Subject: 10 Gb/s optical module for our routers

We build routers for network operators and need a 10G XFP optical transceiver. It joins one 10 Gb/s lane to two single-mode fibres, one each way, over 40 km in the 1550 nm band. We expect to take 50,000 a year. It is a mid-priced product: spend on the optics, not on the metalwork.

It must fit our XFP cages. The body is 18.35 x 8.5 mm and ends 69 mm behind the cage's stop. The host's 30-contact connector takes a card 13 mm wide and 0.9 to 1.1 mm thick, at 0.8 mm pitch. The card's edge stands 65 mm behind the stop and its underside 2.25 mm above the module's underside. The cage's two side tabs seat 18.1 mm behind the stop. In front, neighbouring modules limit the width to 22.15 mm, and in service nothing may stand out more than 12 mm. The cords are duplex LC, 6.25 mm apart. Mass must stay under 50 g.

The slot gives 3.3 V and 2.5 W. A heat sink rides on the module's roof in moving air, and the case will see 0 to 70 °C. Radio noise from the joints and ports must not spoil the router's emission test.

Technicians swap modules from the aisle, with the router running and no tools. One finger should release it with under 15 N, while the cage's tabs resist with 10 N. A module with its cords in must not release, and the release must not fall open by itself. Latched, it must hold 90 N. Drawing it out may take 30 N, and plugging it in puts 40 N on the card. The ports must stay clean until a cord goes in.

---

**What the slot leaves us**

The cage, connector and LC cords fix most of the outside. What remains is a room under 8.5 mm high for optics, board and heat paths, and 12 mm in front for ports and release. Four loads matter: 90 N on the tabs' seats, 40 N on the card, 30 N on whatever the technician pulls, and 10 N from the tabs during release.

**Light that survives 40 km**

A directly modulated laser would be cheaper, but it smears its colour by some 0.2 nm. Fibre dispersion of 17 ps/nm/km over 40 km turns that into 136 ps, longer than one 97 ps bit. I therefore buy a cooled laser with a separate modulator, and a PIN receiver, both sealed units with LC barrels. Launching at least -1 dBm into a receiver good to -15.8 dBm gives 14.8 dB. The fibre takes about 10 dB at 0.25 dB/km, which leaves 4.8 dB for connectors and dispersion.

A dual retimer and a modulator driver complete the main chain. Transmitter, receiver, retimer and driver draw 1.0 + 0.1 + 0.6 + 0.5 = 2.2 W, so 0.3 W remains for everything else.

**Where to split the case**

Two half shells meeting at the fibre axis would be easy to load. But a sideways slip of 0.1 mm between them would narrow a 4.69 mm port to 4.59. I put the seam 1.5 mm above the underside instead. The housing then holds the ports, and a cover closes the bottom. Only the last 3 mm of each port's floor is a pad on the cover, because the barrels drop in there.

The tabs need pockets in the sides, which leave a wall of 0.75 mm beside the optics. Aluminium would save weight, but I would want about 1 mm for it. That would push the cover's inner lip about 0.05 mm into the laser package. Zinc from a hot-chamber machine fills the thin wall, and the mass allows it. Housing, cover and retainer are all zinc, plated with copper and nickel.

**Holding the board and the barrels**

The 1.0 mm board is screwed to two housing bosses. The connector's 40 N puts 20 N on each M1.4 screw, at half the board's thickness. These 10 N·mm bend its 1.03 mm core with about 93 MPa. Loops in the flexes take up the slip in the board's holes.

Each barrel has a flange in a slot behind the ports. A small retainer closes both seats from below and stands on the cover.

**Getting the heat out**

Four soft pads, 1.5 mm thick, fill gaps of 1.15 mm, a squeeze of 23%. One lies on each chip, under a pedestal in the roof, and two hold the laser package from above and below. The chips' pads push on the screwed board, so they don't bow the cover. The driver is the hard case: 0.5 W through 9 mm² of pad, at an assumed 3 W/m·K, costs 21 K. The roof is flat, with a 5 mm ramp at the rear that lifts the heat sink on.

**Letting go of the cage**

The tabs drop ahead of two cast shoulders. To free them, something must come from behind the shoulders and lift them. A slider pulled directly by a tongue would be simplest, but it would also release a module with its cords in. I use a bail that must swing down across the ports.

The slider is one stamping of 0.5 mm stainless steel, with an arm and a wedge on each side. A stud on each bail leg, 4.2 mm from the pivot, runs in a cam slot in the slider. For the first 45 degrees the slot is concentric with the pivot and nothing moves. This matters, because the grip meets a fitted LC plug at about 35 degrees. From 45 to 90 degrees the studs draw the slider forward 2.15 mm. The wedges lift the tabs to within 0.2 mm of the body's side, and a slope on the shoulder's edge takes them over the rest.

A return spring could bring the slider home, but it would need room and could stick. The slot drives it both ways. Near the end the slider's 10 N acts at 4.2 mm and the finger at 9.65, so the grip needs 10 x 4.2 / 9.65 = 4.4 N before friction.

**Keeping the bail shut, and pulling on it**

The bail is 0.5 mm spring strip. Its studs rest on the nose, and each must spring its leg out over a 0.15 mm step before the bail can open. I estimate that this takes 1.7 N a leg. At a lever of at most 9.65 mm that is 16 N·mm, or 190 MPa in a strip 2.1 mm wide.

Open, the bail pulls through two 1.3 mm pins. With 15 N each, 1.8 mm out from the nose, they see 125 MPa. The bar is weaker. Even with its ends held fast, 30 N at its middle would put about 830 MPa in the bare strip. The PA6 grip therefore wraps the bar and its bends and shares the bending.

**Closing the gaps to radio noise**

A conductive silicone plate, 0.9 mm thick in a 0.7 mm gap, seals round both barrels. A conductive bead, 0.75 mm high in a 0.6 mm groove, runs round the front and sides of the seam, and the cover's lip overlaps the joint. The card's opening has no gasket, as it lies inside the cage.

**Making 50,000 a year**

- Castings: the housing's die has slides for the ports and both sides. Cover and retainer have no undercuts and need only two plates.
- Strip: slider and bail come from progressive dies, with bend radii to suit, and the grip is moulded over the finished bail.
- Wire: pins and studs are cold headed.
- Rubber: the port gasket and the EPDM dust plug are moulded, and the seam bead is dispensed.
- Sheet: pads and label are die cut.
- Board: six layers with a gold card edge.
- Bought: optical units, chips and screws.

**Putting it together**

1. Lay three pads in the upturned housing.
2. Solder the optics to the board, push the port gasket over the barrels, lower all this in and drive the board's screws.
3. Add the retainer and the last pad.
4. Join bail and slider on the bench by riveting the studs, then lower this latch just ahead of its place with the bail shut and slide it back over the nose.
5. Hook the cover, with its cured bead, in at the rear, swing it shut and drive two screws.
6. Press in the pivot pins, then fit label and dust plug.

**Check against the brief**

The rib called for under cords isn't in the model below yet, and it holds up the model's release.

- Body and card: met, at 18.35 x 8.5 x 69 mm, with a card 13 wide and 1.0 thick in the stated place. Its 30 contacts aren't in the model yet; at 0.8 mm pitch, 15 a side span 11.2 mm, so they fit.
- LC ports: met, 6.25 mm apart.
- Front width: 22.0 mm over the grip as drawn. That leaves only 0.15 for bending and moulding, so it is to be measured on first samples.
- Standing out in service: met, 9 mm of 12.
- Mass: estimated at 45 g, to be weighed.
- 40 km: met on the power budget; dispersion to be tested.
- 2.5 W: to be tested. The 0.3 W left for the other circuits is tight, so their draw is to be added up first.
- 0 to 70 °C: to be tested, the driver first. On a 70 °C case its top reaches about 91 °C, to be held against its maker's limit.
- Radio noise: to be tested. The cover's toes have 0.07 mm of room at the rear hooks, so the bead's squeeze falls from 20% in front to about 11% there. With both castings at the far end of their bands, and before plating, little or none of it is left. The bead's height or the hooks' bands must change so that some squeeze always remains.
- Release under 15 N: 4.4 N before friction; to be tested.
- Swap without tools: met, by the bail. With the router running: to be tested, as the inrush current depends on the board's supply circuit, which is still to be designed.
- No release with cords in: not met yet. If the bail is shut first, the plugs stop it at about 35 degrees and the slider waits until 45, but a cord may still go in above a bail that was left open. The grip needs a rib that stands before both ports while the bail is open; its height is to be worked out against the LC plugs, and it takes some of the finger's room. In assembly the rib would meet the nose if the bail were shut. Tipping the bail forward should carry it past, which is to be tried with the first ribbed grips.
- Staying shut: to be tested, as the leg force is an estimate.
- 90 N latched: about 40 MPa on four shoulder patches of 0.4 x 1.4 mm, if tabs 0.4 mm thick span the pocket; to be tested in a cage.
- 30 N pull: the pins hold a straight, shared pull, at 125 MPa against a yield of some 205 for soft 304. A pull on one leg only doubles the pin's stress to 250, so the pins must be thicker or of harder wire. For the grip's bar, the strip's temper and the grip's share are to be worked out. Both are then to be tested.
- 40 N on the card: not shown yet. The screws see 93 MPa if they share it, but about 185 if the holes' play leaves it to one, near the yield of soft 304. Tightening adds to that, so their grade and torque are to be worked out.
- Clean ports: to be tested. The dust plug has a bead in each port, but 0.15 mm slots beside the cover's floor pads pass under it. The plug's two bores are therefore 2.8 mm wide, so that they grip the 2.9 mm barrels by 0.1 mm and seal there; at 3.0 mm they would stand 0.1 mm clear. This grip makes the plug harder to pull out, and both seal and pull are to be tested.
- Cost and 50,000 a year: not costed. Prices and yearly capacity are to be asked of the makers before dies are ordered.

design.py (build123d, millimetres) builds the pieces and their assembly, and ends with product, the parts list, where each made piece names the folder of its shop programs. Its other words: bodies: what moves as one, the first standing still; joins: how the copies of a body hold; joints: a tree, each at 0 in the pose drawn; after: joints that move first; holds_by: the pair that keeps a setting, or hand, or load; loose: taken away before the rest moves; flexible: thin and springy; stops: copies that meet at the end of a range; followers: pushed along until they touch; order: each copy with the way it comes from, and how far; show: about six seconds of the product at work; stands: false if it is held, hung or bolted down; set: formed after fitting; pushed: stays until it is moved on; part_of: the larger machine; in_place: wound, tied or threaded where it sits; limbs: a latch, tab or flap that bends as part of its piece; yearly: how many are made in a year; spec: the ratings, loads, sizes and flows of such a product; turn: leaves its place by turning; tools: tool points with their payload; tolerances: datums, sizes and fits that matter, by piece.

FILE: design.py
"""10 Gb/s XFP optical transceiver, 1550 nm, 40 km, with bail latch and dust plug."""
from math import cos, degrees, radians, sin, tan

from build123d import *

# Module frame: x runs rearward from the hard stop, y across, z up from the label face.

PLAY, FIT, GAP, CLEAR = 0.05, 0.1, 0.15, 0.2  # clearances, from close to easy

# Body: XFP module, INF-8077i
WIDTH, HEIGHT, LENGTH = 18.35, 8.5, 69
SIDE = WIDTH / 2
NOSE_X, NOSE_Y, NOSE_Z = -9, 8.5, (-1.3, 8.7)
SEAM_Z, EDGE_R, NOSE_R, TAIL_R = 1.5, 0.5, 0.6, 0.8
FLOOR_Z, ROOF_Z, DRAFT, INNER_R = 1.05, 7.35, 2, 0.5
ROOM_X, ROOM_Y, WIDE_X, WIDE_Y = 6.2, 7, (21.3, 22.5), 7.6  # the optics room, and where it widens for the board
REAR_WALL_X, REAR_BAY_Y = (55.3, 56.3), 8.1
CHANNEL_X, CHANNEL_Z, CHANNEL_DEPTH = 21.5, (2.4, 6.8), 0.15
RAMP_LENGTH, RAMP_DEPTH = 5, 0.35  # lead-in for the host's heat sink
SHOULDER_X, POCKET_X, POCKET_Y, LEAD_OFF = 18.1, 7.8, 7.75, 0.3

# Ports: duplex LC receptacle, IEC 61754-20
LC_PITCH, LC_PORT, LC_MOUTH, LC_R, AXIS_Z = 6.25, 4.69, 4.8, 0.3, 4.2
EAR_W, EAR_H, EAR_LEAD = 4.45, 0.9, 0.3
CATCH_X, LEVER_SLOT, WINDOW_END_X, LEVER_END_X = -5.8, 3.1, -1, 1.2
PORT_END_X, STUB_X = CATCH_X + 8.8, CATCH_X + 9.9
PORTS = [LC_PITCH / 2, -LC_PITCH / 2]  # transmit, receive
BARREL_X, BARREL_D, FERRULE_D = STUB_X - 4, 2.9, 1.25
FLANGE_X, FLANGE_D = (4.4, 5.4), 4
RETAINER_Y, SLOT_X, SLOT_Z = 5.85, 3.7, (2.15, 6.3)  # one slot takes the port gasket and both flanges

# Cover, screws and label
COVER_X, HOOK_X, HOOK_Z, HOOK_LAND = 57.6, 55, 0.8, 0.3
TOE_Z, TOE_BAND = HOOK_Z + 0.07, 0.045  # the toes leave room for the plating; they and the lands are held to this band
HEEL_X, HEEL_ANGLE = 56.6, 30  # the ramp that lifts a low module over the cage's lip
SCREW_X, SCREW_Y, SCREW_D, SCREW_LENGTH = 3, 7.3, 1.4, 3
HEAD_D, HEAD_H, HEAD_Z = 2.5, 0.5, 0.7
SCREW_PITCH, THREAD_DEPTH, DRILL_DEPTH = 0.3, 2.9, 3.7
SCREWS = [(SCREW_X, SCREW_Y), (SCREW_X, -SCREW_Y)]
LABEL_X, LABEL_SIZE, LABEL_R, LABEL_T = 31.7, (36, 15.5), 1, 0.1
RECESS_MARGIN, RECESS_DEPTH = 0.5, 0.2
LIP_T, LIP_Z, LIP_X, LIP_R, LIP_DRAFT = 0.75, 4.5, (7.8, 53.8), 0.35, 1  # tall lips stiffen the cover and overlap the seam
TRACK_Y, TRACK_GAP = 5.5, 0.2  # the rear walls stand clear of the board's tracks

# Shield gaskets: a rubber plate round both barrels, and one bead along the seam
GASKET_SIZE, GASKET_T, GASKET_HOLE, GASKET_R, GASKET_EDGE_R = (12.1, 4.4), 0.9, 2.8, 0.5, 0.3
SEAL_W, SEAL_H, SEAL_R, SEAL_END_X, GROOVE_Z = 0.7, 0.75, 0.3, 53.5, 0.9

BOARD_Z, BOARD_T, CARD_X, CARD_Y, BEVEL = 2.25, 1, 65, 6.5, 0.3
BOARD_TOP = BOARD_Z + BOARD_T
BOARD_X, BOARD_R, BOARD_HOLE_D = 23, 0.3, 1.5
BOSS_X, BOSS_Y, BOSS_D, BOSS_RIB = 40.3, 4.7, 3, 2  # the board is screwed to two bosses
BOSSES = [(BOSS_X, BOSS_Y), (BOSS_X, -BOSS_Y)]
RETIMER_AT, RETIMER_SIZE = (44, 0), 5
DRIVER_AT, DRIVER_SIZE, CHIP_H = (32.5, PORTS[0]), 3, 0.9
PAD_SIZE, PAD_T, PAD_R, PAD_GAP, PEDESTAL = 5, 1.5, 0.5, 1.15, 5.6

# Optical units, about their fibre axes
NECK_X, SLEEVE_D = ROOM_X + 0.3, 3.6
BOX_X, BOX_W, BOX_H, LEDGE_X, LEDGE_T = (9, 18), 5.6, 4, 19.5, 0.8  # laser package
CAN_X, CAN_D, HEADER_X, HEADER_D = (8.5, 12), 4.7, 13.2, 5.4
FLEX_END_X, FLEX_W, FLEX_T = 25.3, 4.4, 0.1
FLEX_LOOP = (21, 1.3)  # slack between optics and board
LAND_Z = BOARD_TOP - AXIS_Z + FLEX_T / 2

# Latch
SHEET, BEND_R, CORNER_R = 0.5, 0.5, 0.4
PIVOT_X, PIVOT_Z = -6, 0.7
PIN_HEAD_D, PIN_HEAD_H, PIN_HEAD_R = 2.2, 0.7, 0.5
PIN_D, PIN_LENGTH, PIN_POINT, PIN_HOLE_D, PIN_HOLE_DEPTH = 1.3, 4.5, 0.15, 1.25, 3
SWING, DWELL, LIFT, STROKE = 90, 45, 2.15, 2.2  # the cam lifts a little less than the pins' slots allow
CAM_R, STUD_HEAD_D, STUD_HEAD_H, STUD_HEAD_R = 4.2, 1.2, 0.5, 0.4  # the cam studs, riveted into the bail this far behind the pivot
STUD_D, STUD_R, RIVET_D, STUD_END_Y, CAM_W = 1.2, 0.2, 0.8, 8, 1.5
DETENT_H, DETENT_Z, DETENT_FLANK, LAND = 0.15, 0.5, 40, 0.8  # the step that a stud's end climbs from its land into its groove
POST_Y, POST_Z = (6, 7.6), 10.6  # the shut bail's grip bears on two posts
SLIDER_X, SLIDER_Y, SLIDER_Z = (-7.4, -0.3), 8.9, -1.85  # y and z: middle of the sheet
NOTCH_DEPTH, NOTCH_Y, NOTCH_R = 1.7, (5, 6.7), 2
ARM_Z, ARM_END_X, WEDGE_Z, WEDGE_PLAY = (1.7, 6.6), 17, (3.25, 5.05), 0.35
DIP_X, DIP, WEDGE_ANGLE, WEDGE_END_X = (12, 18.3), 0.9, 35, 20.9
TIP_ANGLE = 30  # behind its crest the wedge turns in, so that it can't stub on the cage
BAIL_Y, BAIL_Z, BAR_X = 9.65, 9.65, (-1.7, 0.4)  # from the pivot; y and z: middle of the sheet
BAIL_R, WRAP_Z, LEG_FLEX = 2, 6.6, 1.2  # spring strip bends wide; the grip wraps the bends down to this height
LEG_X, LEG_Z, LEG_R = (3.2, 5.4), (-1.7, 1.4, 4.7), 0.8  # the side plate: its rear edge slants forward above the stud
GRIP_Y, GRIP_Z, GRIP_WALL, GRIP_R = 11, 5.3, 0.65, 0.6
PIN_Y = 10.15  # under the heads: the pins are pressed to a stop, which leaves the legs room to spring

# Dust plug: length, width, height
PLUG_FLANGE, PLUG_NECK, PLUG_KNOB = (3.9, 14.2, 7), (8, 7, 3.6), (3.1, 9.6, 6.2)
PLUG_R, PLUG_PULL = 0.6, 22
PRONG_SIZE, PRONG_LENGTH, PRONG_BORE, PRONG_DEPTH = 4.6, 11.5, 2.8, 6  # the bores grip the barrels and seal there
BEAD_X, BEAD_SIZE, BEAD_W = 10.6, 5.1, 0.8  # seals the bay behind its lever groove

UP = (Align.CENTER, Align.CENTER, Align.MIN)
LEG_Y, ROOT_Z = BAIL_Y - SHEET / 2, BAIL_Z - SHEET / 2 - BAIL_R  # a leg's inner face, and where its bend begins
STUD_LENGTH = LEG_Y - STUD_END_Y
CREST_X, CREST_Y = DIP_X[1] + (DIP + FIT) / tan(radians(WEDGE_ANGLE)), SLIDER_Y + FIT
ARM_PATH = [(SLIDER_X[1], SLIDER_Y), (DIP_X[0], SLIDER_Y), (DIP_X[1], SLIDER_Y - DIP), (CREST_X, CREST_Y),
            (WEDGE_END_X - FIT, CREST_Y - (WEDGE_END_X - FIT - CREST_X) * tan(radians(TIP_ANGLE)))]


def span(u, v, radius=0):
    """A rectangle from u[0] to u[1] and from v[0] to v[1]."""
    face = Face.make_rect(abs(u[1] - u[0]), abs(v[1] - v[0])).moved(Pos(sum(u) / 2, sum(v) / 2))
    return face.fillet_2d(radius, face.vertices()) if radius else face


def both(y):
    return -y, y


def pair(shape):
    return [shape, shape.mirror(Plane.XZ)]


def block(x, y, z):
    return Solid.make_box(x[1] - x[0], y[1] - y[0], z[1] - z[0], Plane((x[0], y[0], z[0])))


def side_plane(y):
    """Sketch plane along the module's side: x rearward, y up, extruding toward the middle."""
    return Plane.XZ.offset(-y)


def strip(points, width=SHEET, radius=BEND_R):
    """Section of a bent strip, about its middle line."""
    with BuildSketch() as section:
        with BuildLine():
            FilletPolyline(points, radius=radius + width / 2)
        trace(line_width=width)
    return section.sketch


def receptacle_seats(lift):
    """Seats for both optical barrels, lifted off their axes by so much, and the slot for their gasket and flanges."""
    with BuildPart() as seats:
        with Locations([Pos(0, y, AXIS_Z + lift) * Rot(0, 90, 0) for y in PORTS]):
            Cylinder(BARREL_D / 2 + PLAY, ROOM_X + 1, align=UP)
        add(block((SLOT_X, FLANGE_X[1]), both(RETAINER_Y + FIT), SLOT_Z))
    return seats.part


def port_bays():
    """The two LC bays, each with a passage and lead-in for the plug's latch ears above its mouth, and a groove for its lever's root."""
    roof = AXIS_Z + LC_PORT / 2
    with BuildPart() as bays:
        for y in PORTS:
            with BuildSketch(Plane.YZ.offset(PORT_END_X)):
                with Locations((y, AXIS_Z)):
                    RectangleRounded(LC_PORT, LC_PORT, LC_R)
            with BuildSketch(Plane.YZ.offset(NOSE_X)):
                with Locations((y, AXIS_Z)):
                    RectangleRounded(LC_MOUTH, LC_MOUTH, LC_R)
            loft()
            with BuildSketch(side_plane(y)):
                Polygon((NOSE_X, AXIS_Z), (CATCH_X, AXIS_Z), (CATCH_X, roof + EAR_H), (NOSE_X, roof + EAR_H + EAR_LEAD), align=None)
            extrude(amount=EAR_W / 2, both=True)
            with BuildSketch(side_plane(y)):
                Polygon((CATCH_X, AXIS_Z), (LEVER_END_X, roof), (WINDOW_END_X, roof + EAR_H), (CATCH_X, roof + EAR_H), align=None)
            extrude(amount=LEVER_SLOT / 2, both=True)
    return bays.part


def room_outline(inset=0):
    half = [(ROOM_X + inset, ROOM_Y - inset), (WIDE_X[0] + inset / 4, ROOM_Y - inset), (WIDE_X[1] + inset / 4, WIDE_Y - inset),
            (REAR_WALL_X[0] - inset, WIDE_Y - inset)]
    with BuildSketch() as outline:
        Polygon(*[(x, -y) for x, y in half], *reversed(half), align=None)
        fillet(outline.vertices(), max(2 * INNER_R - inset, INNER_R))
    return outline.sketch


def rooms():
    """Hollows for optics, board and host connector, with a heat pedestal over each hot chip and two bosses for the board."""
    with BuildPart() as hollow:
        with BuildSketch(Plane.XY.offset(SEAM_Z)):
            add(room_outline())
            add(span((REAR_WALL_X[1], LENGTH + 2), both(REAR_BAY_Y), 2 * INNER_R))
        extrude(amount=ROOF_Z - SEAM_Z, taper=DRAFT)
        with BuildSketch(Plane.XY.offset(BOARD_TOP + CHIP_H + PAD_GAP)):
            for x, y in (RETIMER_AT, DRIVER_AT):
                add(span((x - PEDESTAL / 2, x + PEDESTAL / 2), (y - PEDESTAL / 2, SIDE), 2 * INNER_R))
        extrude(amount=HEIGHT / 2, taper=-DRAFT, mode=Mode.SUBTRACT)
        fillet(hollow.edges().group_by(Axis.Z)[-1], INNER_R)
        with Locations([(x, y, BOARD_TOP) for x, y in BOSSES]):
            Cone(BOSS_D / 2, BOSS_D / 2 + HEIGHT * tan(radians(DRAFT)), HEIGHT, align=UP, mode=Mode.SUBTRACT)
        with BuildSketch(Plane.XY.offset(LIP_Z + INNER_R)):
            add(pair(span((BOSS_X - BOSS_RIB / 2, BOSS_X + BOSS_RIB / 2), (BOSS_Y, SIDE))))
        extrude(amount=HEIGHT / 2, dir=(0, 0, 1), taper=-DRAFT, mode=Mode.SUBTRACT)
        for y, gap in ((CARD_Y + CLEAR, FIT), (TRACK_Y, TRACK_GAP)):  # the card's way out
            add(block((REAR_WALL_X[0] - 1, COVER_X), both(y), (SEAM_Z, BOARD_TOP + gap)))
    return hollow.part


def seam_band(margin=0):
    """A U round the front and both sides of the room, on the housing's and the retainer's lands."""
    with BuildSketch() as band:
        add(room_outline(-SEAL_W - margin))
        add(room_outline(margin), mode=Mode.SUBTRACT)
        add(span((0, SEAL_END_X + margin), both(SIDE)), mode=Mode.INTERSECT)
    return band.sketch


def side_cuts(drilled):
    """One side's land for the stud, arm groove and latch pocket, wedge pocket and channel, stud groove, and holes."""
    groove_y = SLIDER_Y - SHEET / 2 - PLAY
    with BuildPart() as cuts:
        with BuildSketch(side_plane(STUD_END_Y)), Locations((PIVOT_X, PIVOT_Z)):  # the land is open below, where the stud comes in
            Polygon((-LAND, -CAM_R), (-PIVOT_X, -CAM_R), (-PIVOT_X, DETENT_Z), (CAM_R - LAND, DETENT_Z), (LAND, LAND), (-LAND, LAND), align=None)
        extrude(amount=STUD_END_Y - NOSE_Y, taper=DETENT_FLANK - 90)
        split(bisect_by=Plane.YZ, keep=Keep.BOTTOM)
        with BuildSketch(Plane.XY.offset(SEAM_Z)):
            Polygon((0, groove_y), (POCKET_X, groove_y), (POCKET_X, POCKET_Y), (SHOULDER_X, POCKET_Y), (SHOULDER_X, SIDE - LEAD_OFF),
                    (SHOULDER_X + 2 * LEAD_OFF, SIDE), (0, SIDE), align=None)
        extrude(amount=ARM_Z[1] + CLEAR - SEAM_Z)
        add(block((SHOULDER_X, WEDGE_END_X + CLEAR), (POCKET_Y, SIDE), (WEDGE_Z[0] - WEDGE_PLAY, WEDGE_Z[1] + WEDGE_PLAY)))
        add(block((CHANNEL_X, LENGTH), (SIDE - CHANNEL_DEPTH, SIDE), CHANNEL_Z))
        with BuildSketch(side_plane(STUD_END_Y + DETENT_H)), Locations((PIVOT_X, PIVOT_Z)):  # the groove's end stops the open bail
            SlotArc(Edge.make_circle(CAM_R, start_angle=0, end_angle=SWING - degrees(GAP / CAM_R)), CAM_W)
        extrude(amount=STUD_END_Y + DETENT_H - NOSE_Y)
        if drilled:
            with Locations(side_plane(NOSE_Y)), Locations((PIVOT_X, PIVOT_Z)):
                Cylinder(PIN_HOLE_D / 2, PIN_HOLE_DEPTH, align=UP)
            with Locations((SCREW_X, SCREW_Y, SEAM_Z), (BOSS_X, BOSS_Y, BOARD_TOP)):
                Cylinder(SCREW_D / 2, THREAD_DEPTH, align=UP)
                Cylinder((SCREW_D - SCREW_PITCH) / 2, DRILL_DEPTH, align=UP)
    return cuts.part


def side_lugs():
    """One side's stop post for the grip, and its hook, whose land keeps the cover's toe at the seam."""
    root = REAR_WALL_X[1] + GAP
    with BuildPart() as lugs:
        add(block((PIVOT_X + BAR_X[1] + GRIP_WALL, 0), POST_Y, (NOSE_Z[1], POST_Z)))
        fillet(lugs.edges().group_by(Axis.Z)[-1], CORNER_R)
        with BuildSketch(side_plane(SIDE)):
            Polygon((HOOK_X, 0), (HEEL_X, 0), (HEEL_X + SEAM_Z / tan(radians(HEEL_ANGLE)), SEAM_Z), (root, SEAM_Z), (root, HOOK_Z),
                    (REAR_WALL_X[1] - HOOK_LAND, HOOK_Z), (HOOK_X, HOOK_Z - GAP), align=None)
        extrude(amount=SIDE - REAR_BAY_Y)
    return lugs.part


def make_housing(drilled=True):
    with BuildPart() as housing:
        with BuildSketch(Plane.YZ) as section:
            add(span(both(SIDE), (SEAM_Z, HEIGHT)))
            fillet(section.vertices().group_by(Axis.Y)[-1], EDGE_R)
        extrude(amount=LENGTH)
        with BuildSketch(Plane.XZ) as profile:
            add(span((0, LENGTH), (SEAM_Z, HEIGHT)))
            fillet(profile.vertices().group_by(Axis.X)[-1], TAIL_R)
        extrude(amount=WIDTH, both=True, mode=Mode.INTERSECT)
        with BuildPart() as nose:
            add(block((NOSE_X, 0), both(NOSE_Y), NOSE_Z))
            fillet(nose.edges().filter_by(lambda e: e.center().X < 0), NOSE_R)
        with BuildSketch(Plane.XZ):
            Polygon((LENGTH - RAMP_LENGTH, HEIGHT), (LENGTH, HEIGHT - RAMP_DEPTH), (LENGTH, HEIGHT), align=None)
        extrude(amount=ROOM_Y, both=True, mode=Mode.SUBTRACT)
        add([rooms(), port_bays(), receptacle_seats(-PLAY)], mode=Mode.SUBTRACT)
        for y in PORTS:  # lever slot, catch window, and the opening through which the barrel drops in
            bay = (y - LC_PORT / 2, y + LC_PORT / 2)
            add(block((NOSE_X, CATCH_X), (y - LEVER_SLOT / 2, y + LEVER_SLOT / 2), (AXIS_Z, NOSE_Z[1])), mode=Mode.SUBTRACT)
            add(block((CATCH_X, WINDOW_END_X), bay, (AXIS_Z, NOSE_Z[1])), mode=Mode.SUBTRACT)
            add(block((0, PORT_END_X), bay, (SEAM_Z, AXIS_Z)), mode=Mode.SUBTRACT)
        add(block((PORT_END_X, ROOM_X + 1), both(RETAINER_Y + FIT), (SEAM_Z, AXIS_Z)), mode=Mode.SUBTRACT)
        add(pair(side_cuts(drilled)), mode=Mode.SUBTRACT)
        add(pair(side_lugs()))
    return housing.part


def make_cover():
    with BuildPart() as cover:
        add(block((GAP, COVER_X), both(SIDE), (0, SEAM_Z)))
        fillet(cover.edges().filter_by(Axis.X).group_by(Axis.Z)[0], EDGE_R)
        with BuildSketch(Plane.XZ):  # the heel's ramp, and room to tilt about the hooks
            Polygon((HEEL_X, 0), (COVER_X, 0), (COVER_X, (COVER_X - HEEL_X) * tan(radians(HEEL_ANGLE))), align=None)
            Polygon((REAR_WALL_X[1], SEAM_Z), (COVER_X, SEAM_Z - CLEAR), (COVER_X, SEAM_Z), align=None)
        extrude(amount=SIDE, both=True, mode=Mode.SUBTRACT)
        # Lip: tall along both sides, low under the barrels and the card
        with BuildSketch(Plane.XY.offset(SEAM_Z)):
            add(room_outline(GAP))
        extrude(amount=LIP_Z - SEAM_Z, taper=LIP_DRAFT)
        with BuildPart(mode=Mode.SUBTRACT) as tray:
            with BuildSketch(Plane.XY.offset(FLOOR_Z)):
                add(room_outline(GAP + LIP_T))
            extrude(amount=LIP_Z, taper=-LIP_DRAFT)
            fillet(tray.edges().group_by(Axis.Z)[0], LIP_R)
        add([block(x, both(SIDE), (BOARD_Z, LIP_Z)) for x in ((0, LIP_X[0]), (LIP_X[1], COVER_X))], mode=Mode.SUBTRACT)
        add(block((LIP_X[1], COVER_X), both(TRACK_Y), (BOARD_Z - TRACK_GAP, BOARD_Z)), mode=Mode.SUBTRACT)
        with BuildPart() as floors:  # they complete the LC bays where the barrels drop in
            for y in PORTS:
                add(block((GAP, PORT_END_X - FIT), (y - LC_PORT / 2 + GAP, y + LC_PORT / 2 - GAP), (SEAM_Z, AXIS_Z - LC_PORT / 2)))
            chamfer(floors.edges().group_by(Axis.Z)[-1].group_by(Axis.X)[0], CLEAR)
        with BuildSketch(Plane.XY.offset(GROOVE_Z)):  # the gasket's groove
            add(seam_band(GAP))
        extrude(amount=SEAM_Z - GROOVE_Z, mode=Mode.SUBTRACT)
        # Toes on the housing's hooks
        for y in ((REAR_BAY_Y - GAP, SIDE), (-SIDE, GAP - REAR_BAY_Y)):
            add(block((HOOK_X - GAP, COVER_X), y, (0, TOE_Z)), mode=Mode.SUBTRACT)
            add(block((REAR_WALL_X[1], COVER_X), y, (0, SEAM_Z)), mode=Mode.SUBTRACT)
        with BuildSketch():
            with Locations((LABEL_X, 0)):
                RectangleRounded(*(s + 2 * RECESS_MARGIN for s in LABEL_SIZE), LABEL_R + RECESS_MARGIN)
        extrude(amount=RECESS_DEPTH, taper=30, mode=Mode.SUBTRACT)
        with Locations(SCREWS):
            Cylinder(SCREW_D / 2 + GAP, SEAM_Z, align=UP, mode=Mode.SUBTRACT)
            Cylinder(HEAD_D / 2 + FIT, HEAD_Z, align=UP, mode=Mode.SUBTRACT)
    return cover.part


def make_retainer():
    with BuildPart() as retainer:
        add(block((PORT_END_X + PLAY, ROOM_X), both(RETAINER_Y), (SEAM_Z, AXIS_Z - FIT)))
        add(receptacle_seats(0), mode=Mode.SUBTRACT)
    return retainer.part


def cam_slots():
    """Slots in a slider cheek, about the pivot: the cam's dwell and lift, and the pin's, whose ends stop the slider."""
    dwell_end = (CAM_R * cos(radians(DWELL)), CAM_R * sin(radians(DWELL)))
    with BuildSketch() as slots:
        SlotArc(Edge.make_circle(CAM_R, start_angle=0, end_angle=DWELL), CAM_W)
        SlotArc(Edge.make_line(dwell_end, (LIFT + GAP, CAM_R)), CAM_W)
        with Locations((STROKE / 2, 0)):
            SlotOverall(STROKE + PIN_D, PIN_D + CLEAR + PLAY)
    return slots.sketch


def plate_notch():
    front, floor = SLIDER_X[0], SLIDER_X[0] + NOTCH_DEPTH
    half = [(front - 1, NOTCH_Y[1] + 1.5), (front, NOTCH_Y[1] + 1.5), (front, NOTCH_Y[1]), (floor, NOTCH_Y[0])]
    with BuildSketch() as notch:
        Polygon(*half, *[(x, -y) for x, y in reversed(half)], align=None)
        fillet(notch.vertices().filter_by(lambda v: abs(v.Y) < NOTCH_Y[1] + 1), NOTCH_R)
    return notch.sketch

def cheek_outline(bottom, tip):
    """One side of the slider: cheek, arm and wedge."""
    (front, rear), (low, high) = SLIDER_X, ARM_Z
    with BuildSketch() as cheek:
        Polygon((front, bottom), (rear, bottom), (rear, low), (ARM_END_X, low), (ARM_END_X, WEDGE_Z[0]), (tip, WEDGE_Z[0]),
                (tip, WEDGE_Z[1]), (ARM_END_X, WEDGE_Z[1]), (ARM_END_X, high), (front, high), align=None)
        fillet(cheek.vertices().filter_by(lambda v: v.Y > 0), CORNER_R)
    return cheek.sketch

def make_slider():
    with BuildPart() as slider:
        with BuildSketch(Plane.YZ.offset(SLIDER_X[0])):
            add(strip([(-SLIDER_Y, ARM_Z[1]), (-SLIDER_Y, SLIDER_Z), (SLIDER_Y, SLIDER_Z), (SLIDER_Y, ARM_Z[1])]))
        extrude(amount=SLIDER_X[1] - SLIDER_X[0])
        with BuildSketch():
            add(strip(ARM_PATH))
            mirror(about=Plane.XZ)
        extrude(amount=ARM_Z[1])
        with BuildSketch(Plane.XZ):
            add(cheek_outline(SLIDER_Z - SHEET, WEDGE_END_X))
            with Locations((PIVOT_X, PIVOT_Z)):
                add(cam_slots(), mode=Mode.SUBTRACT)
        extrude(amount=WIDTH, both=True, mode=Mode.INTERSECT)
        extrude(plate_notch(), amount=SLIDER_Z - SHEET, dir=(0, 0, 1), mode=Mode.SUBTRACT)
    return slider.part


def leg_outline(top):
    """A bail leg about its pivot: the side plate, and the strip that rises to the bar."""
    (front, rear), (foot, knee, shoulder) = BAR_X, LEG_Z
    with BuildSketch() as leg:
        Polygon((front, foot), (LEG_X[1], foot), (LEG_X[1], knee), (LEG_X[0], shoulder), (rear, shoulder), (rear, top), (front, top), align=None)
        fillet(leg.vertices().filter_by(lambda v: v.X > rear + FIT), LEG_R)
        fillet(leg.vertices().filter_by(lambda v: v.X < rear + FIT and v.Y < top - FIT), CORNER_R)
    return leg.sketch


def make_bail():
    with BuildPart() as bail:
        with BuildSketch(Plane.YZ):
            add(strip([(-BAIL_Y, LEG_Z[0]), (-BAIL_Y, BAIL_Z), (BAIL_Y, BAIL_Z), (BAIL_Y, LEG_Z[0])], radius=BAIL_R))
        extrude(amount=LEG_X[1], both=True)
        with BuildSketch(Plane.XZ):
            add(leg_outline(BAIL_Z + SHEET))
            Circle(PIN_D / 2 + FIT, mode=Mode.SUBTRACT)
            with Locations((CAM_R, 0)):
                Circle(RIVET_D / 2, mode=Mode.SUBTRACT)
        extrude(amount=WIDTH, both=True, mode=Mode.INTERSECT)
    return bail.part


def make_stud():
    """A shoulder rivet, as set: its body runs in the slider's cam slot and bears on the nose; its head stands on the bail's side plate."""
    with BuildPart() as stud:
        extrude(Face(Wire.make_circle(STUD_D / 2)), amount=-STUD_LENGTH)
        fillet(stud.edges().sort_by(Axis.Z)[0], STUD_R)
        Cylinder(RIVET_D / 2, SHEET, align=UP)
        with Locations((0, 0, SHEET)):
            Cylinder(STUD_HEAD_D / 2, STUD_HEAD_H, align=UP)
        fillet(stud.edges().sort_by(Axis.Z)[-1], STUD_HEAD_R)
    return stud.part


def make_grip():
    with BuildPart() as grip:
        with BuildSketch(Plane.YZ.offset(sum(BAR_X) / 2)) as section:
            add(span(both(GRIP_Y), (GRIP_Z, BAIL_Z + SHEET / 2 + GRIP_WALL)))
            fillet(section.vertices().group_by(Axis.Y)[-1], BEND_R + SHEET + GRIP_WALL)
            add(span(both(LEG_Y), (0, WRAP_Z)), mode=Mode.SUBTRACT)
            add(span(both(LEG_Y - GRIP_WALL), (0, BAIL_Z - SHEET / 2 - GRIP_WALL), BAIL_R - GRIP_WALL), mode=Mode.SUBTRACT)
        extrude(amount=(BAR_X[1] - BAR_X[0]) / 2 + GRIP_WALL, both=True)
        rims = grip.faces().filter_by(Axis.X).edges()
        fillet(rims.filter_by(lambda e: e.center().Z > BAIL_Z or abs(e.center().Y) > GRIP_Y - FIT), GRIP_R)
        add(make_bail(), mode=Mode.SUBTRACT)
    return grip.part


def make_pin():
    with BuildPart() as pin:
        Cylinder(PIN_HEAD_D / 2, PIN_HEAD_H, align=UP)
        fillet(pin.edges().sort_by(Axis.Z)[-1], PIN_HEAD_R)
        extrude(Face(Wire.make_circle(PIN_D / 2)), amount=-PIN_LENGTH)
        chamfer(pin.edges().sort_by(Axis.Z)[0], PIN_POINT)
    return pin.part


def make_screw():
    with BuildPart() as screw:
        Cylinder(HEAD_D / 2, HEAD_H, align=UP)
        fillet(screw.edges().sort_by(Axis.Z)[-1], 0.25)
        extrude(Face(Wire.make_circle(SCREW_D / 2)), amount=-SCREW_LENGTH)
        for turn in (45, 135):  # cross recess
            with BuildSketch(Plane.XZ.rotated((0, 0, turn))):
                Polygon((-0.75, HEAD_H), (-0.2, -0.2), (0.2, -0.2), (0.75, HEAD_H), align=None)
            extrude(amount=0.17, both=True, mode=Mode.SUBTRACT)
    return screw.part


def board_outline():
    return span((BOARD_X, CARD_X), both(CARD_Y), BOARD_R)


def make_board():
    with BuildPart() as board:
        extrude(board_outline(), amount=BOARD_T)
        with Locations(BOSSES):
            Hole(BOARD_HOLE_D / 2)
        with BuildSketch(Plane.XZ):
            with Locations((CARD_X, 0), (CARD_X, BOARD_T)):
                RegularPolygon(BEVEL, 4)
        extrude(amount=WIDTH, both=True, mode=Mode.SUBTRACT)
    return board.part


def make_chip(size):
    with BuildPart() as chip:
        Box(size, size, CHIP_H, align=UP)
    return chip.part


def optical_unit(steps):
    """An LC receptacle along x, followed by round steps of (diameter, end)."""
    with BuildPart() as unit:
        start = BARREL_X
        for d, end in [(BARREL_D, FLANGE_X[0]), (FLANGE_D, FLANGE_X[1]), (BARREL_D, NECK_X)] + steps:
            with BuildSketch(Plane.YZ.offset(start)):
                Circle(d / 2)
            extrude(amount=end - start)
            start = end
        with BuildSketch(Plane.YZ.offset(BARREL_X)):
            Circle(FERRULE_D / 2)
        extrude(amount=STUB_X - BARREL_X, mode=Mode.SUBTRACT)
        chamfer(unit.edges().filter_by(GeomType.CIRCLE).group_by(Axis.X)[0], 0.2)
    return unit.part


def make_transmitter():
    with BuildPart() as transmitter:
        add(optical_unit([(SLEEVE_D, BOX_X[0])]))
        add(block(BOX_X, both(BOX_W / 2), both(BOX_H / 2)))
        add(block((BOX_X[1], LEDGE_X), both(BOX_W / 2), (-LEDGE_T, 0)))  # ceramic feedthrough
    return transmitter.part


def make_receiver():
    return optical_unit([(SLEEVE_D, CAN_X[0]), (CAN_D, CAN_X[1]), (HEADER_D, HEADER_X)])


def flex(path, width):
    with BuildPart() as tail:
        with BuildSketch(Plane.XZ):
            add(strip(path + [FLEX_LOOP, (BOARD_X - BEND_R, LAND_Z), (FLEX_END_X, LAND_Z)], FLEX_T))
        extrude(amount=width / 2, both=True)
    return tail.part


def make_transmitter_flex():
    return flex([(BOX_X[1] + FIT, FLEX_T / 2), (LEDGE_X + BEND_R, FLEX_T / 2)], BOX_W)


def make_receiver_flex():
    x = HEADER_X + FLEX_T / 2
    return flex([(x, FLEX_W / 2), (x, LAND_Z), (LEDGE_X, LAND_Z)], FLEX_W)


def make_pad():
    with BuildPart() as pad:
        with BuildSketch():
            RectangleRounded(PAD_SIZE, PAD_SIZE, PAD_R)
        extrude(amount=PAD_T)
    return pad.part


def make_gasket():
    with BuildPart() as gasket:
        with BuildSketch(Plane.YZ):
            RectangleRounded(*GASKET_SIZE, GASKET_R)
        extrude(amount=GASKET_T / 2, both=True)
        fillet(gasket.faces().filter_by(Axis.X).edges(), GASKET_EDGE_R)
        with Locations(Plane.YZ), Locations([(y, 0) for y in PORTS]):
            Hole(GASKET_HOLE / 2)
    return gasket.part


def make_seal():
    with BuildPart() as seal:
        extrude(seam_band(), amount=SEAL_H)
        fillet(seal.edges().group_by(Axis.Z)[-1].filter_by(lambda e: e.center().X < SEAL_END_X - FIT), SEAL_R)
    return seal.part


def make_label():
    with BuildPart() as label:
        with BuildSketch():
            RectangleRounded(*LABEL_SIZE, LABEL_R)
        extrude(amount=LABEL_T)
    return label.part


def make_plug():
    with BuildPart() as plug:
        x = 0
        for length, width, height in (PLUG_FLANGE, PLUG_NECK, PLUG_KNOB):
            add(block((x - length, x), both(width / 2), both(height / 2)))
            x -= length
        fillet(plug.edges().filter_by(lambda e: e.center().X < 0), PLUG_R)
        with BuildSketch(Plane.YZ):
            with Locations([(y, 0) for y in PORTS]):
                RectangleRounded(PRONG_SIZE, PRONG_SIZE, 0.5)
        extrude(amount=PRONG_LENGTH)
        chamfer(plug.edges().group_by(Axis.X)[-1], 0.3)
        with BuildPart() as beads:
            with BuildSketch(Plane.YZ.offset(BEAD_X)):
                with Locations([(y, 0) for y in PORTS]):
                    RectangleRounded(BEAD_SIZE, BEAD_SIZE, 0.5)
            extrude(amount=BEAD_W / 2, both=True)
            chamfer(beads.faces().filter_by(Axis.X).edges(), 0.2)
        with BuildSketch(Plane.YZ.offset(PRONG_LENGTH)):
            with Locations([(y, 0) for y in PORTS]):
                Circle(PRONG_BORE / 2)
        extrude(amount=-PRONG_DEPTH, mode=Mode.SUBTRACT)
    return plug.part


POSE = Pos(0, 0, GRIP_Y) * Rot(-90, 0, 0)


def at(x=0, y=0, z=0):
    return POSE * Pos(x, y, z)


if __name__ == "__main__":
    pin, stud, screw, pad = make_pin(), make_stud(), make_screw(), make_pad()
    pads = [(*RETIMER_AT, BOARD_TOP + CHIP_H), (*DRIVER_AT, BOARD_TOP + CHIP_H),
            *[(sum(BOX_X) / 2, PORTS[0], AXIS_Z + z) for z in (BOX_H / 2, -BOX_H / 2 - PAD_T)]]
    assembly = Compound(children=[
        at() * make_housing(),  # Housing-1
        at() * make_cover(),  # Cover-1
        at() * make_retainer(),  # Retainer-1
        at((SLOT_X + FLANGE_X[0]) / 2, 0, AXIS_Z) * make_gasket(),  # Port gasket-1
        at(z=GROOVE_Z) * make_seal(),  # Seam gasket-1
        at(z=BOARD_Z) * make_board(),  # Board-1
        at(*RETIMER_AT, BOARD_TOP) * make_chip(RETIMER_SIZE),  # Retimer chip-1
        at(*DRIVER_AT, BOARD_TOP) * make_chip(DRIVER_SIZE),  # Driver chip-1
        at(0, PORTS[0], AXIS_Z) * make_transmitter(),  # Transmitter-1
        at(0, PORTS[0], AXIS_Z) * make_transmitter_flex(),  # Transmitter flex-1
        at(0, PORTS[1], AXIS_Z) * make_receiver(),  # Receiver-1
        at(0, PORTS[1], AXIS_Z) * make_receiver_flex(),  # Receiver flex-1
        *[at(*place) * pad for place in pads],  # Thermal pad
        *[at(x, y, HEAD_Z) * Rot(180, 0, 0) * screw for x, y in SCREWS],  # Screw
        *[at(x, y, BOARD_Z) * Rot(180, 0, 0) * screw for x, y in BOSSES],  # Screw
        at() * make_slider(),  # Latch slider-1
        at(PIVOT_X, 0, PIVOT_Z) * make_bail(),  # Bail-1
        at(PIVOT_X, 0, PIVOT_Z) * make_grip(),  # Grip-1
        *[at(PIVOT_X + CAM_R, s * LEG_Y, PIVOT_Z) * Rot(-90 * s, 0, 0) * stud for s in (1, -1)],  # Cam stud
        *[at(PIVOT_X, s * PIN_Y, PIVOT_Z) * Rot(-90 * s, 0, 0) * pin for s in (1, -1)],  # Pivot pin
        at(LABEL_X, 0, RECESS_DEPTH - LABEL_T) * make_label(),  # Label-1
        at(NOSE_X, 0, AXIS_Z) * make_plug(),  # Dust plug-1
    ])

TOSA = "cooled 1550 nm 10 Gb/s EML transmitter (TOSA) with LC receptacle and flex, 19.4 x 5.6 x 4, modulator bias -1.5 V, 3.3 V 1 W"
ROSA = "10 Gb/s PIN receiver (ROSA) with LC receptacle and flex, 13.1 x 5.4, 3.3 V 0.1 W"
SIDES = {1: 1, 2: -1}  # copy: side
FRONT, TOP, UNDER, ACROSS = [-1, 0, 0], [0, 1, 0], [0, -1, 0], [0, 0, 1]

product = {
    "name": "10G XFP optical transceiver",
    "yearly": 50000,
    "part_of": "router",
    "stands": False,
    "pieces": {
        "Housing": {"folder": "housing", "material": "zinc", "finish": "nickel"},
        "Cover": {"folder": "cover", "material": "zinc", "finish": "nickel"},
        "Retainer": {"folder": "retainer", "material": "zinc", "finish": "nickel"},
        "Port gasket": {"folder": "port_gasket", "material": "silicone", "finish": "grey rubber"},  # conductive, nickel-graphite filled grade
        "Seam gasket": {"folder": "seam_gasket", "material": "silicone", "finish": "grey rubber"},  # a soft conductive form-in-place grade
        "Board": {"folder": "board", "material": "FR4", "finish": "green"},
        "Retimer chip": {"bought": "dual 10 Gb/s CDR chip QFN-32 5 x 5, 3.3 V 0.6 W", "finish": "black plastic", "grams": 0.07},
        "Driver chip": {"bought": "10 Gb/s EML driver chip QFN-16 3 x 3, 3.3 V 0.5 W", "finish": "black plastic", "grams": 0.03},
        "Transmitter": {"bought": TOSA, "finish": "gold", "grams": 1.6},
        "Transmitter flex": {"bought": TOSA, "finish": "#b8651b plastic", "grams": 0.02, "flexible": True},
        "Receiver": {"bought": ROSA, "finish": "stainless steel", "grams": 0.9},
        "Receiver flex": {"bought": ROSA, "finish": "#b8651b plastic", "grams": 0.02, "flexible": True},
        "Thermal pad": {"folder": "thermal_pad", "material": "silicone", "finish": "#7fa6c9 rubber"},  # ceramic-filled grade
        "Screw": {"bought": "precision pan head screw M1.4 x 3, JCIS 10-70 type 2, with locking patch",
                  "material": "stainless steel 304", "finish": "stainless steel",
                  "threads": [{"male": True, "d": SCREW_D, "pitch": SCREW_PITCH, "from": [0, 0, 0], "to": [0, 0, -SCREW_LENGTH]}]},
        "Latch slider": {"folder": "slider", "material": "stainless steel 304", "finish": "stainless steel"},  # half-hard strip, yield 760 MPa
        "Bail": {"folder": "bail", "material": "stainless spring steel 301", "finish": "stainless steel", "flexible": True},
        "Grip": {"folder": "grip", "material": "PA6", "finish": "#d4547f plastic"},
        "Cam stud": {"folder": "stud", "material": "stainless steel 304", "finish": "stainless steel", "set": True},
        "Pivot pin": {"folder": "pin", "material": "stainless steel 304", "finish": "stainless steel"},
        "Label": {"folder": "label", "material": "PET", "finish": "white plastic"},
        "Dust plug": {"folder": "dust_plug", "material": "rubber EPDM", "finish": "black rubber"},
    },
    "bodies": {"module": ["Housing-1"], "bail": ["Bail-1", "Grip-1", "Cam stud-1", "Cam stud-2"], "slider": ["Latch slider-1"], "plug": ["Dust plug-1"]},
    "joins": [["Grip-1", "Bail-1", "overmould"], ["Label-1", "Cover-1", "glue"],
              ["Seam gasket-1", "Cover-1", "glue"],  # it bonds as it cures
              *[[f"Cam stud-{n}", "Bail-1", "stake"] for n in SIDES],
              *[[f"Thermal pad-{n}", "Housing-1", "glue"] for n in (1, 2, 3)], ["Thermal pad-4", "Transmitter-1", "glue"],
              *[[f"Pivot pin-{n}", "Housing-1", "press"] for n in SIDES],
              *[[f"{part}-1", "Board-1", "solder"] for part in ("Retimer chip", "Driver chip", "Transmitter flex", "Receiver flex")]],
    "joints": [
        {"name": "plug", "type": "slide", "on": "module", "moves": "plug", "at": at(NOSE_X, 0, AXIS_Z).position, "axis": FRONT,
         "range": [0, PLUG_PULL], "loose": True, "holds_by": ["Dust plug-1", "Housing-1"]},
        {"name": "bail", "type": "hinge", "on": "module", "moves": "bail", "at": at(PIVOT_X, 0, PIVOT_Z).position, "axis": ACROSS,
         "range": [0, SWING], "after": {"plug": PLUG_PULL}, "holds_by": ["Cam stud-1", "Housing-1"]},
        {"name": "release", "type": "slide", "on": "module", "moves": "slider", "at": at(PIVOT_X, 0, PIVOT_Z).position, "axis": FRONT,
         "range": [0, STROKE]}],
    "limbs": [{"name": f"leg {n}", "of": "Bail-1", "with": [f"Cam stud-{n}"], "range": [0, LEG_FLEX],
               "box": [[BAR_X[0] - 1, s * BAIL_Y - 1, LEG_Z[0] - 1], [LEG_X[1] + 1, s * BAIL_Y + 1, ROOT_Z]],
               "at": at(PIVOT_X + sum(BAR_X) / 2, s * BAIL_Y, PIVOT_Z + ROOT_Z).position, "axis": [s, 0, 0]} for n, s in SIDES.items()],
    "followers": [{"joint": "release", "between": ["Latch slider-1", "Cam stud-1"], "pushed": True},
                  *[{"joint": f"leg {n}", "between": [f"Cam stud-{n}", "Housing-1"], "toward": -1} for n in SIDES]],
    "stops": [{"joint": "bail", "at": 0, "between": ["Grip-1", "Housing-1"]},
              {"joint": "bail", "at": SWING, "between": ["Cam stud-1", "Housing-1"]},
              *[{"joint": "release", "at": end, "between": ["Latch slider-1", "Pivot pin-1"]} for end in (0, STROKE)]],
    "order": [
        {"put": ["Housing-1"]},
        {"put": ["Thermal pad-1", "Thermal pad-2", "Thermal pad-3"], "from": UNDER, "travel": 12},
        {"group": "optics", "steps": [
            {"put": ["Board-1"]},
            {"put": ["Retimer chip-1", "Driver chip-1"], "from": TOP, "travel": 6},
            {"put": ["Transmitter-1", "Transmitter flex-1"], "from": TOP, "travel": 8},
            {"put": ["Receiver-1", "Receiver flex-1"], "from": TOP, "travel": 8},
            {"put": ["Port gasket-1"], "from": FRONT, "travel": 6}]},
        {"put": ["@optics"], "from": UNDER, "travel": 14},
        {"put": ["Screw-3", "Screw-4"], "from": UNDER, "travel": 8},
        {"put": ["Retainer-1", "Thermal pad-4"], "from": UNDER, "travel": 10},
        {"group": "latch", "steps": [
            {"put": ["Bail-1"]},
            {"put": ["Grip-1"], "from": TOP, "travel": 8},  # the grip is moulded in place
            {"put": ["Latch slider-1"], "from": UNDER, "travel": 12},
            *[{"put": [f"Cam stud-{n}"], "from": [0, 0, s], "travel": 4} for n, s in SIDES.items()]]},  # from inside, through the cam slots
        {"put": ["@latch"], "path": [[-3, 0, 0], [-1.2, -0.6, 0], [0, -16, 0]]},
        {"group": "lid", "steps": [{"put": ["Cover-1"]}, {"put": ["Seam gasket-1"], "in_place": "poured"}]},
        {"put": ["@lid"], "turn": {"at": at(REAR_WALL_X[1], 0, SEAM_Z).position, "axis": ACROSS, "angle": 6}, "path": [[-1.6, -0.2, 0], [0, -10, 0]]},
        {"put": ["Screw-1", "Screw-2"], "from": UNDER, "travel": 8},
        {"put": ["Pivot pin-1"], "from": [0, 0, -1], "travel": 8},
        {"put": ["Pivot pin-2"], "from": ACROSS, "travel": 8},
        {"put": ["Label-1"], "from": UNDER, "travel": 6},
        {"put": ["Dust plug-1"], "from": FRONT, "travel": 16}],
    "tolerances": {name: {"features": [{"at": [REAR_WALL_X[1] - HOOK_LAND / 2, y, z], "place": TOE_BAND} for y in both((REAR_BAY_Y + SIDE) / 2)]}
                   for name, z in (("Housing", HOOK_Z), ("Cover", TOE_Z))},
    "show": [{"move": {"plug": PLUG_PULL}, "seconds": 1.2}, {"move": {"bail": SWING}, "seconds": 1.8},
             {"move": {"bail": 0}, "seconds": 1.8}, {"move": {"plug": 0}, "seconds": 1.2}],
    "spec": {"mates": [["Housing-1", "XFP module"], ["Housing-1", "LC adapter"]],
             "swap": {"pull": FRONT, "grip": "Grip-1", "release": "bail", "tools": False},
             "work": [{"drive": "bail", "by": "finger", "out": "release", "travel": LIFT, "newtons": 10}],
             "loads": [{"joint": "bail", "newtons": 30}, {"on": "Board-1", "newtons": 40, "way": FRONT, "at": at(CARD_X, 0, BOARD_Z + BOARD_T / 2).position}],
             "volts": 3.3, "watts": 2.5, "grams": 45},
}
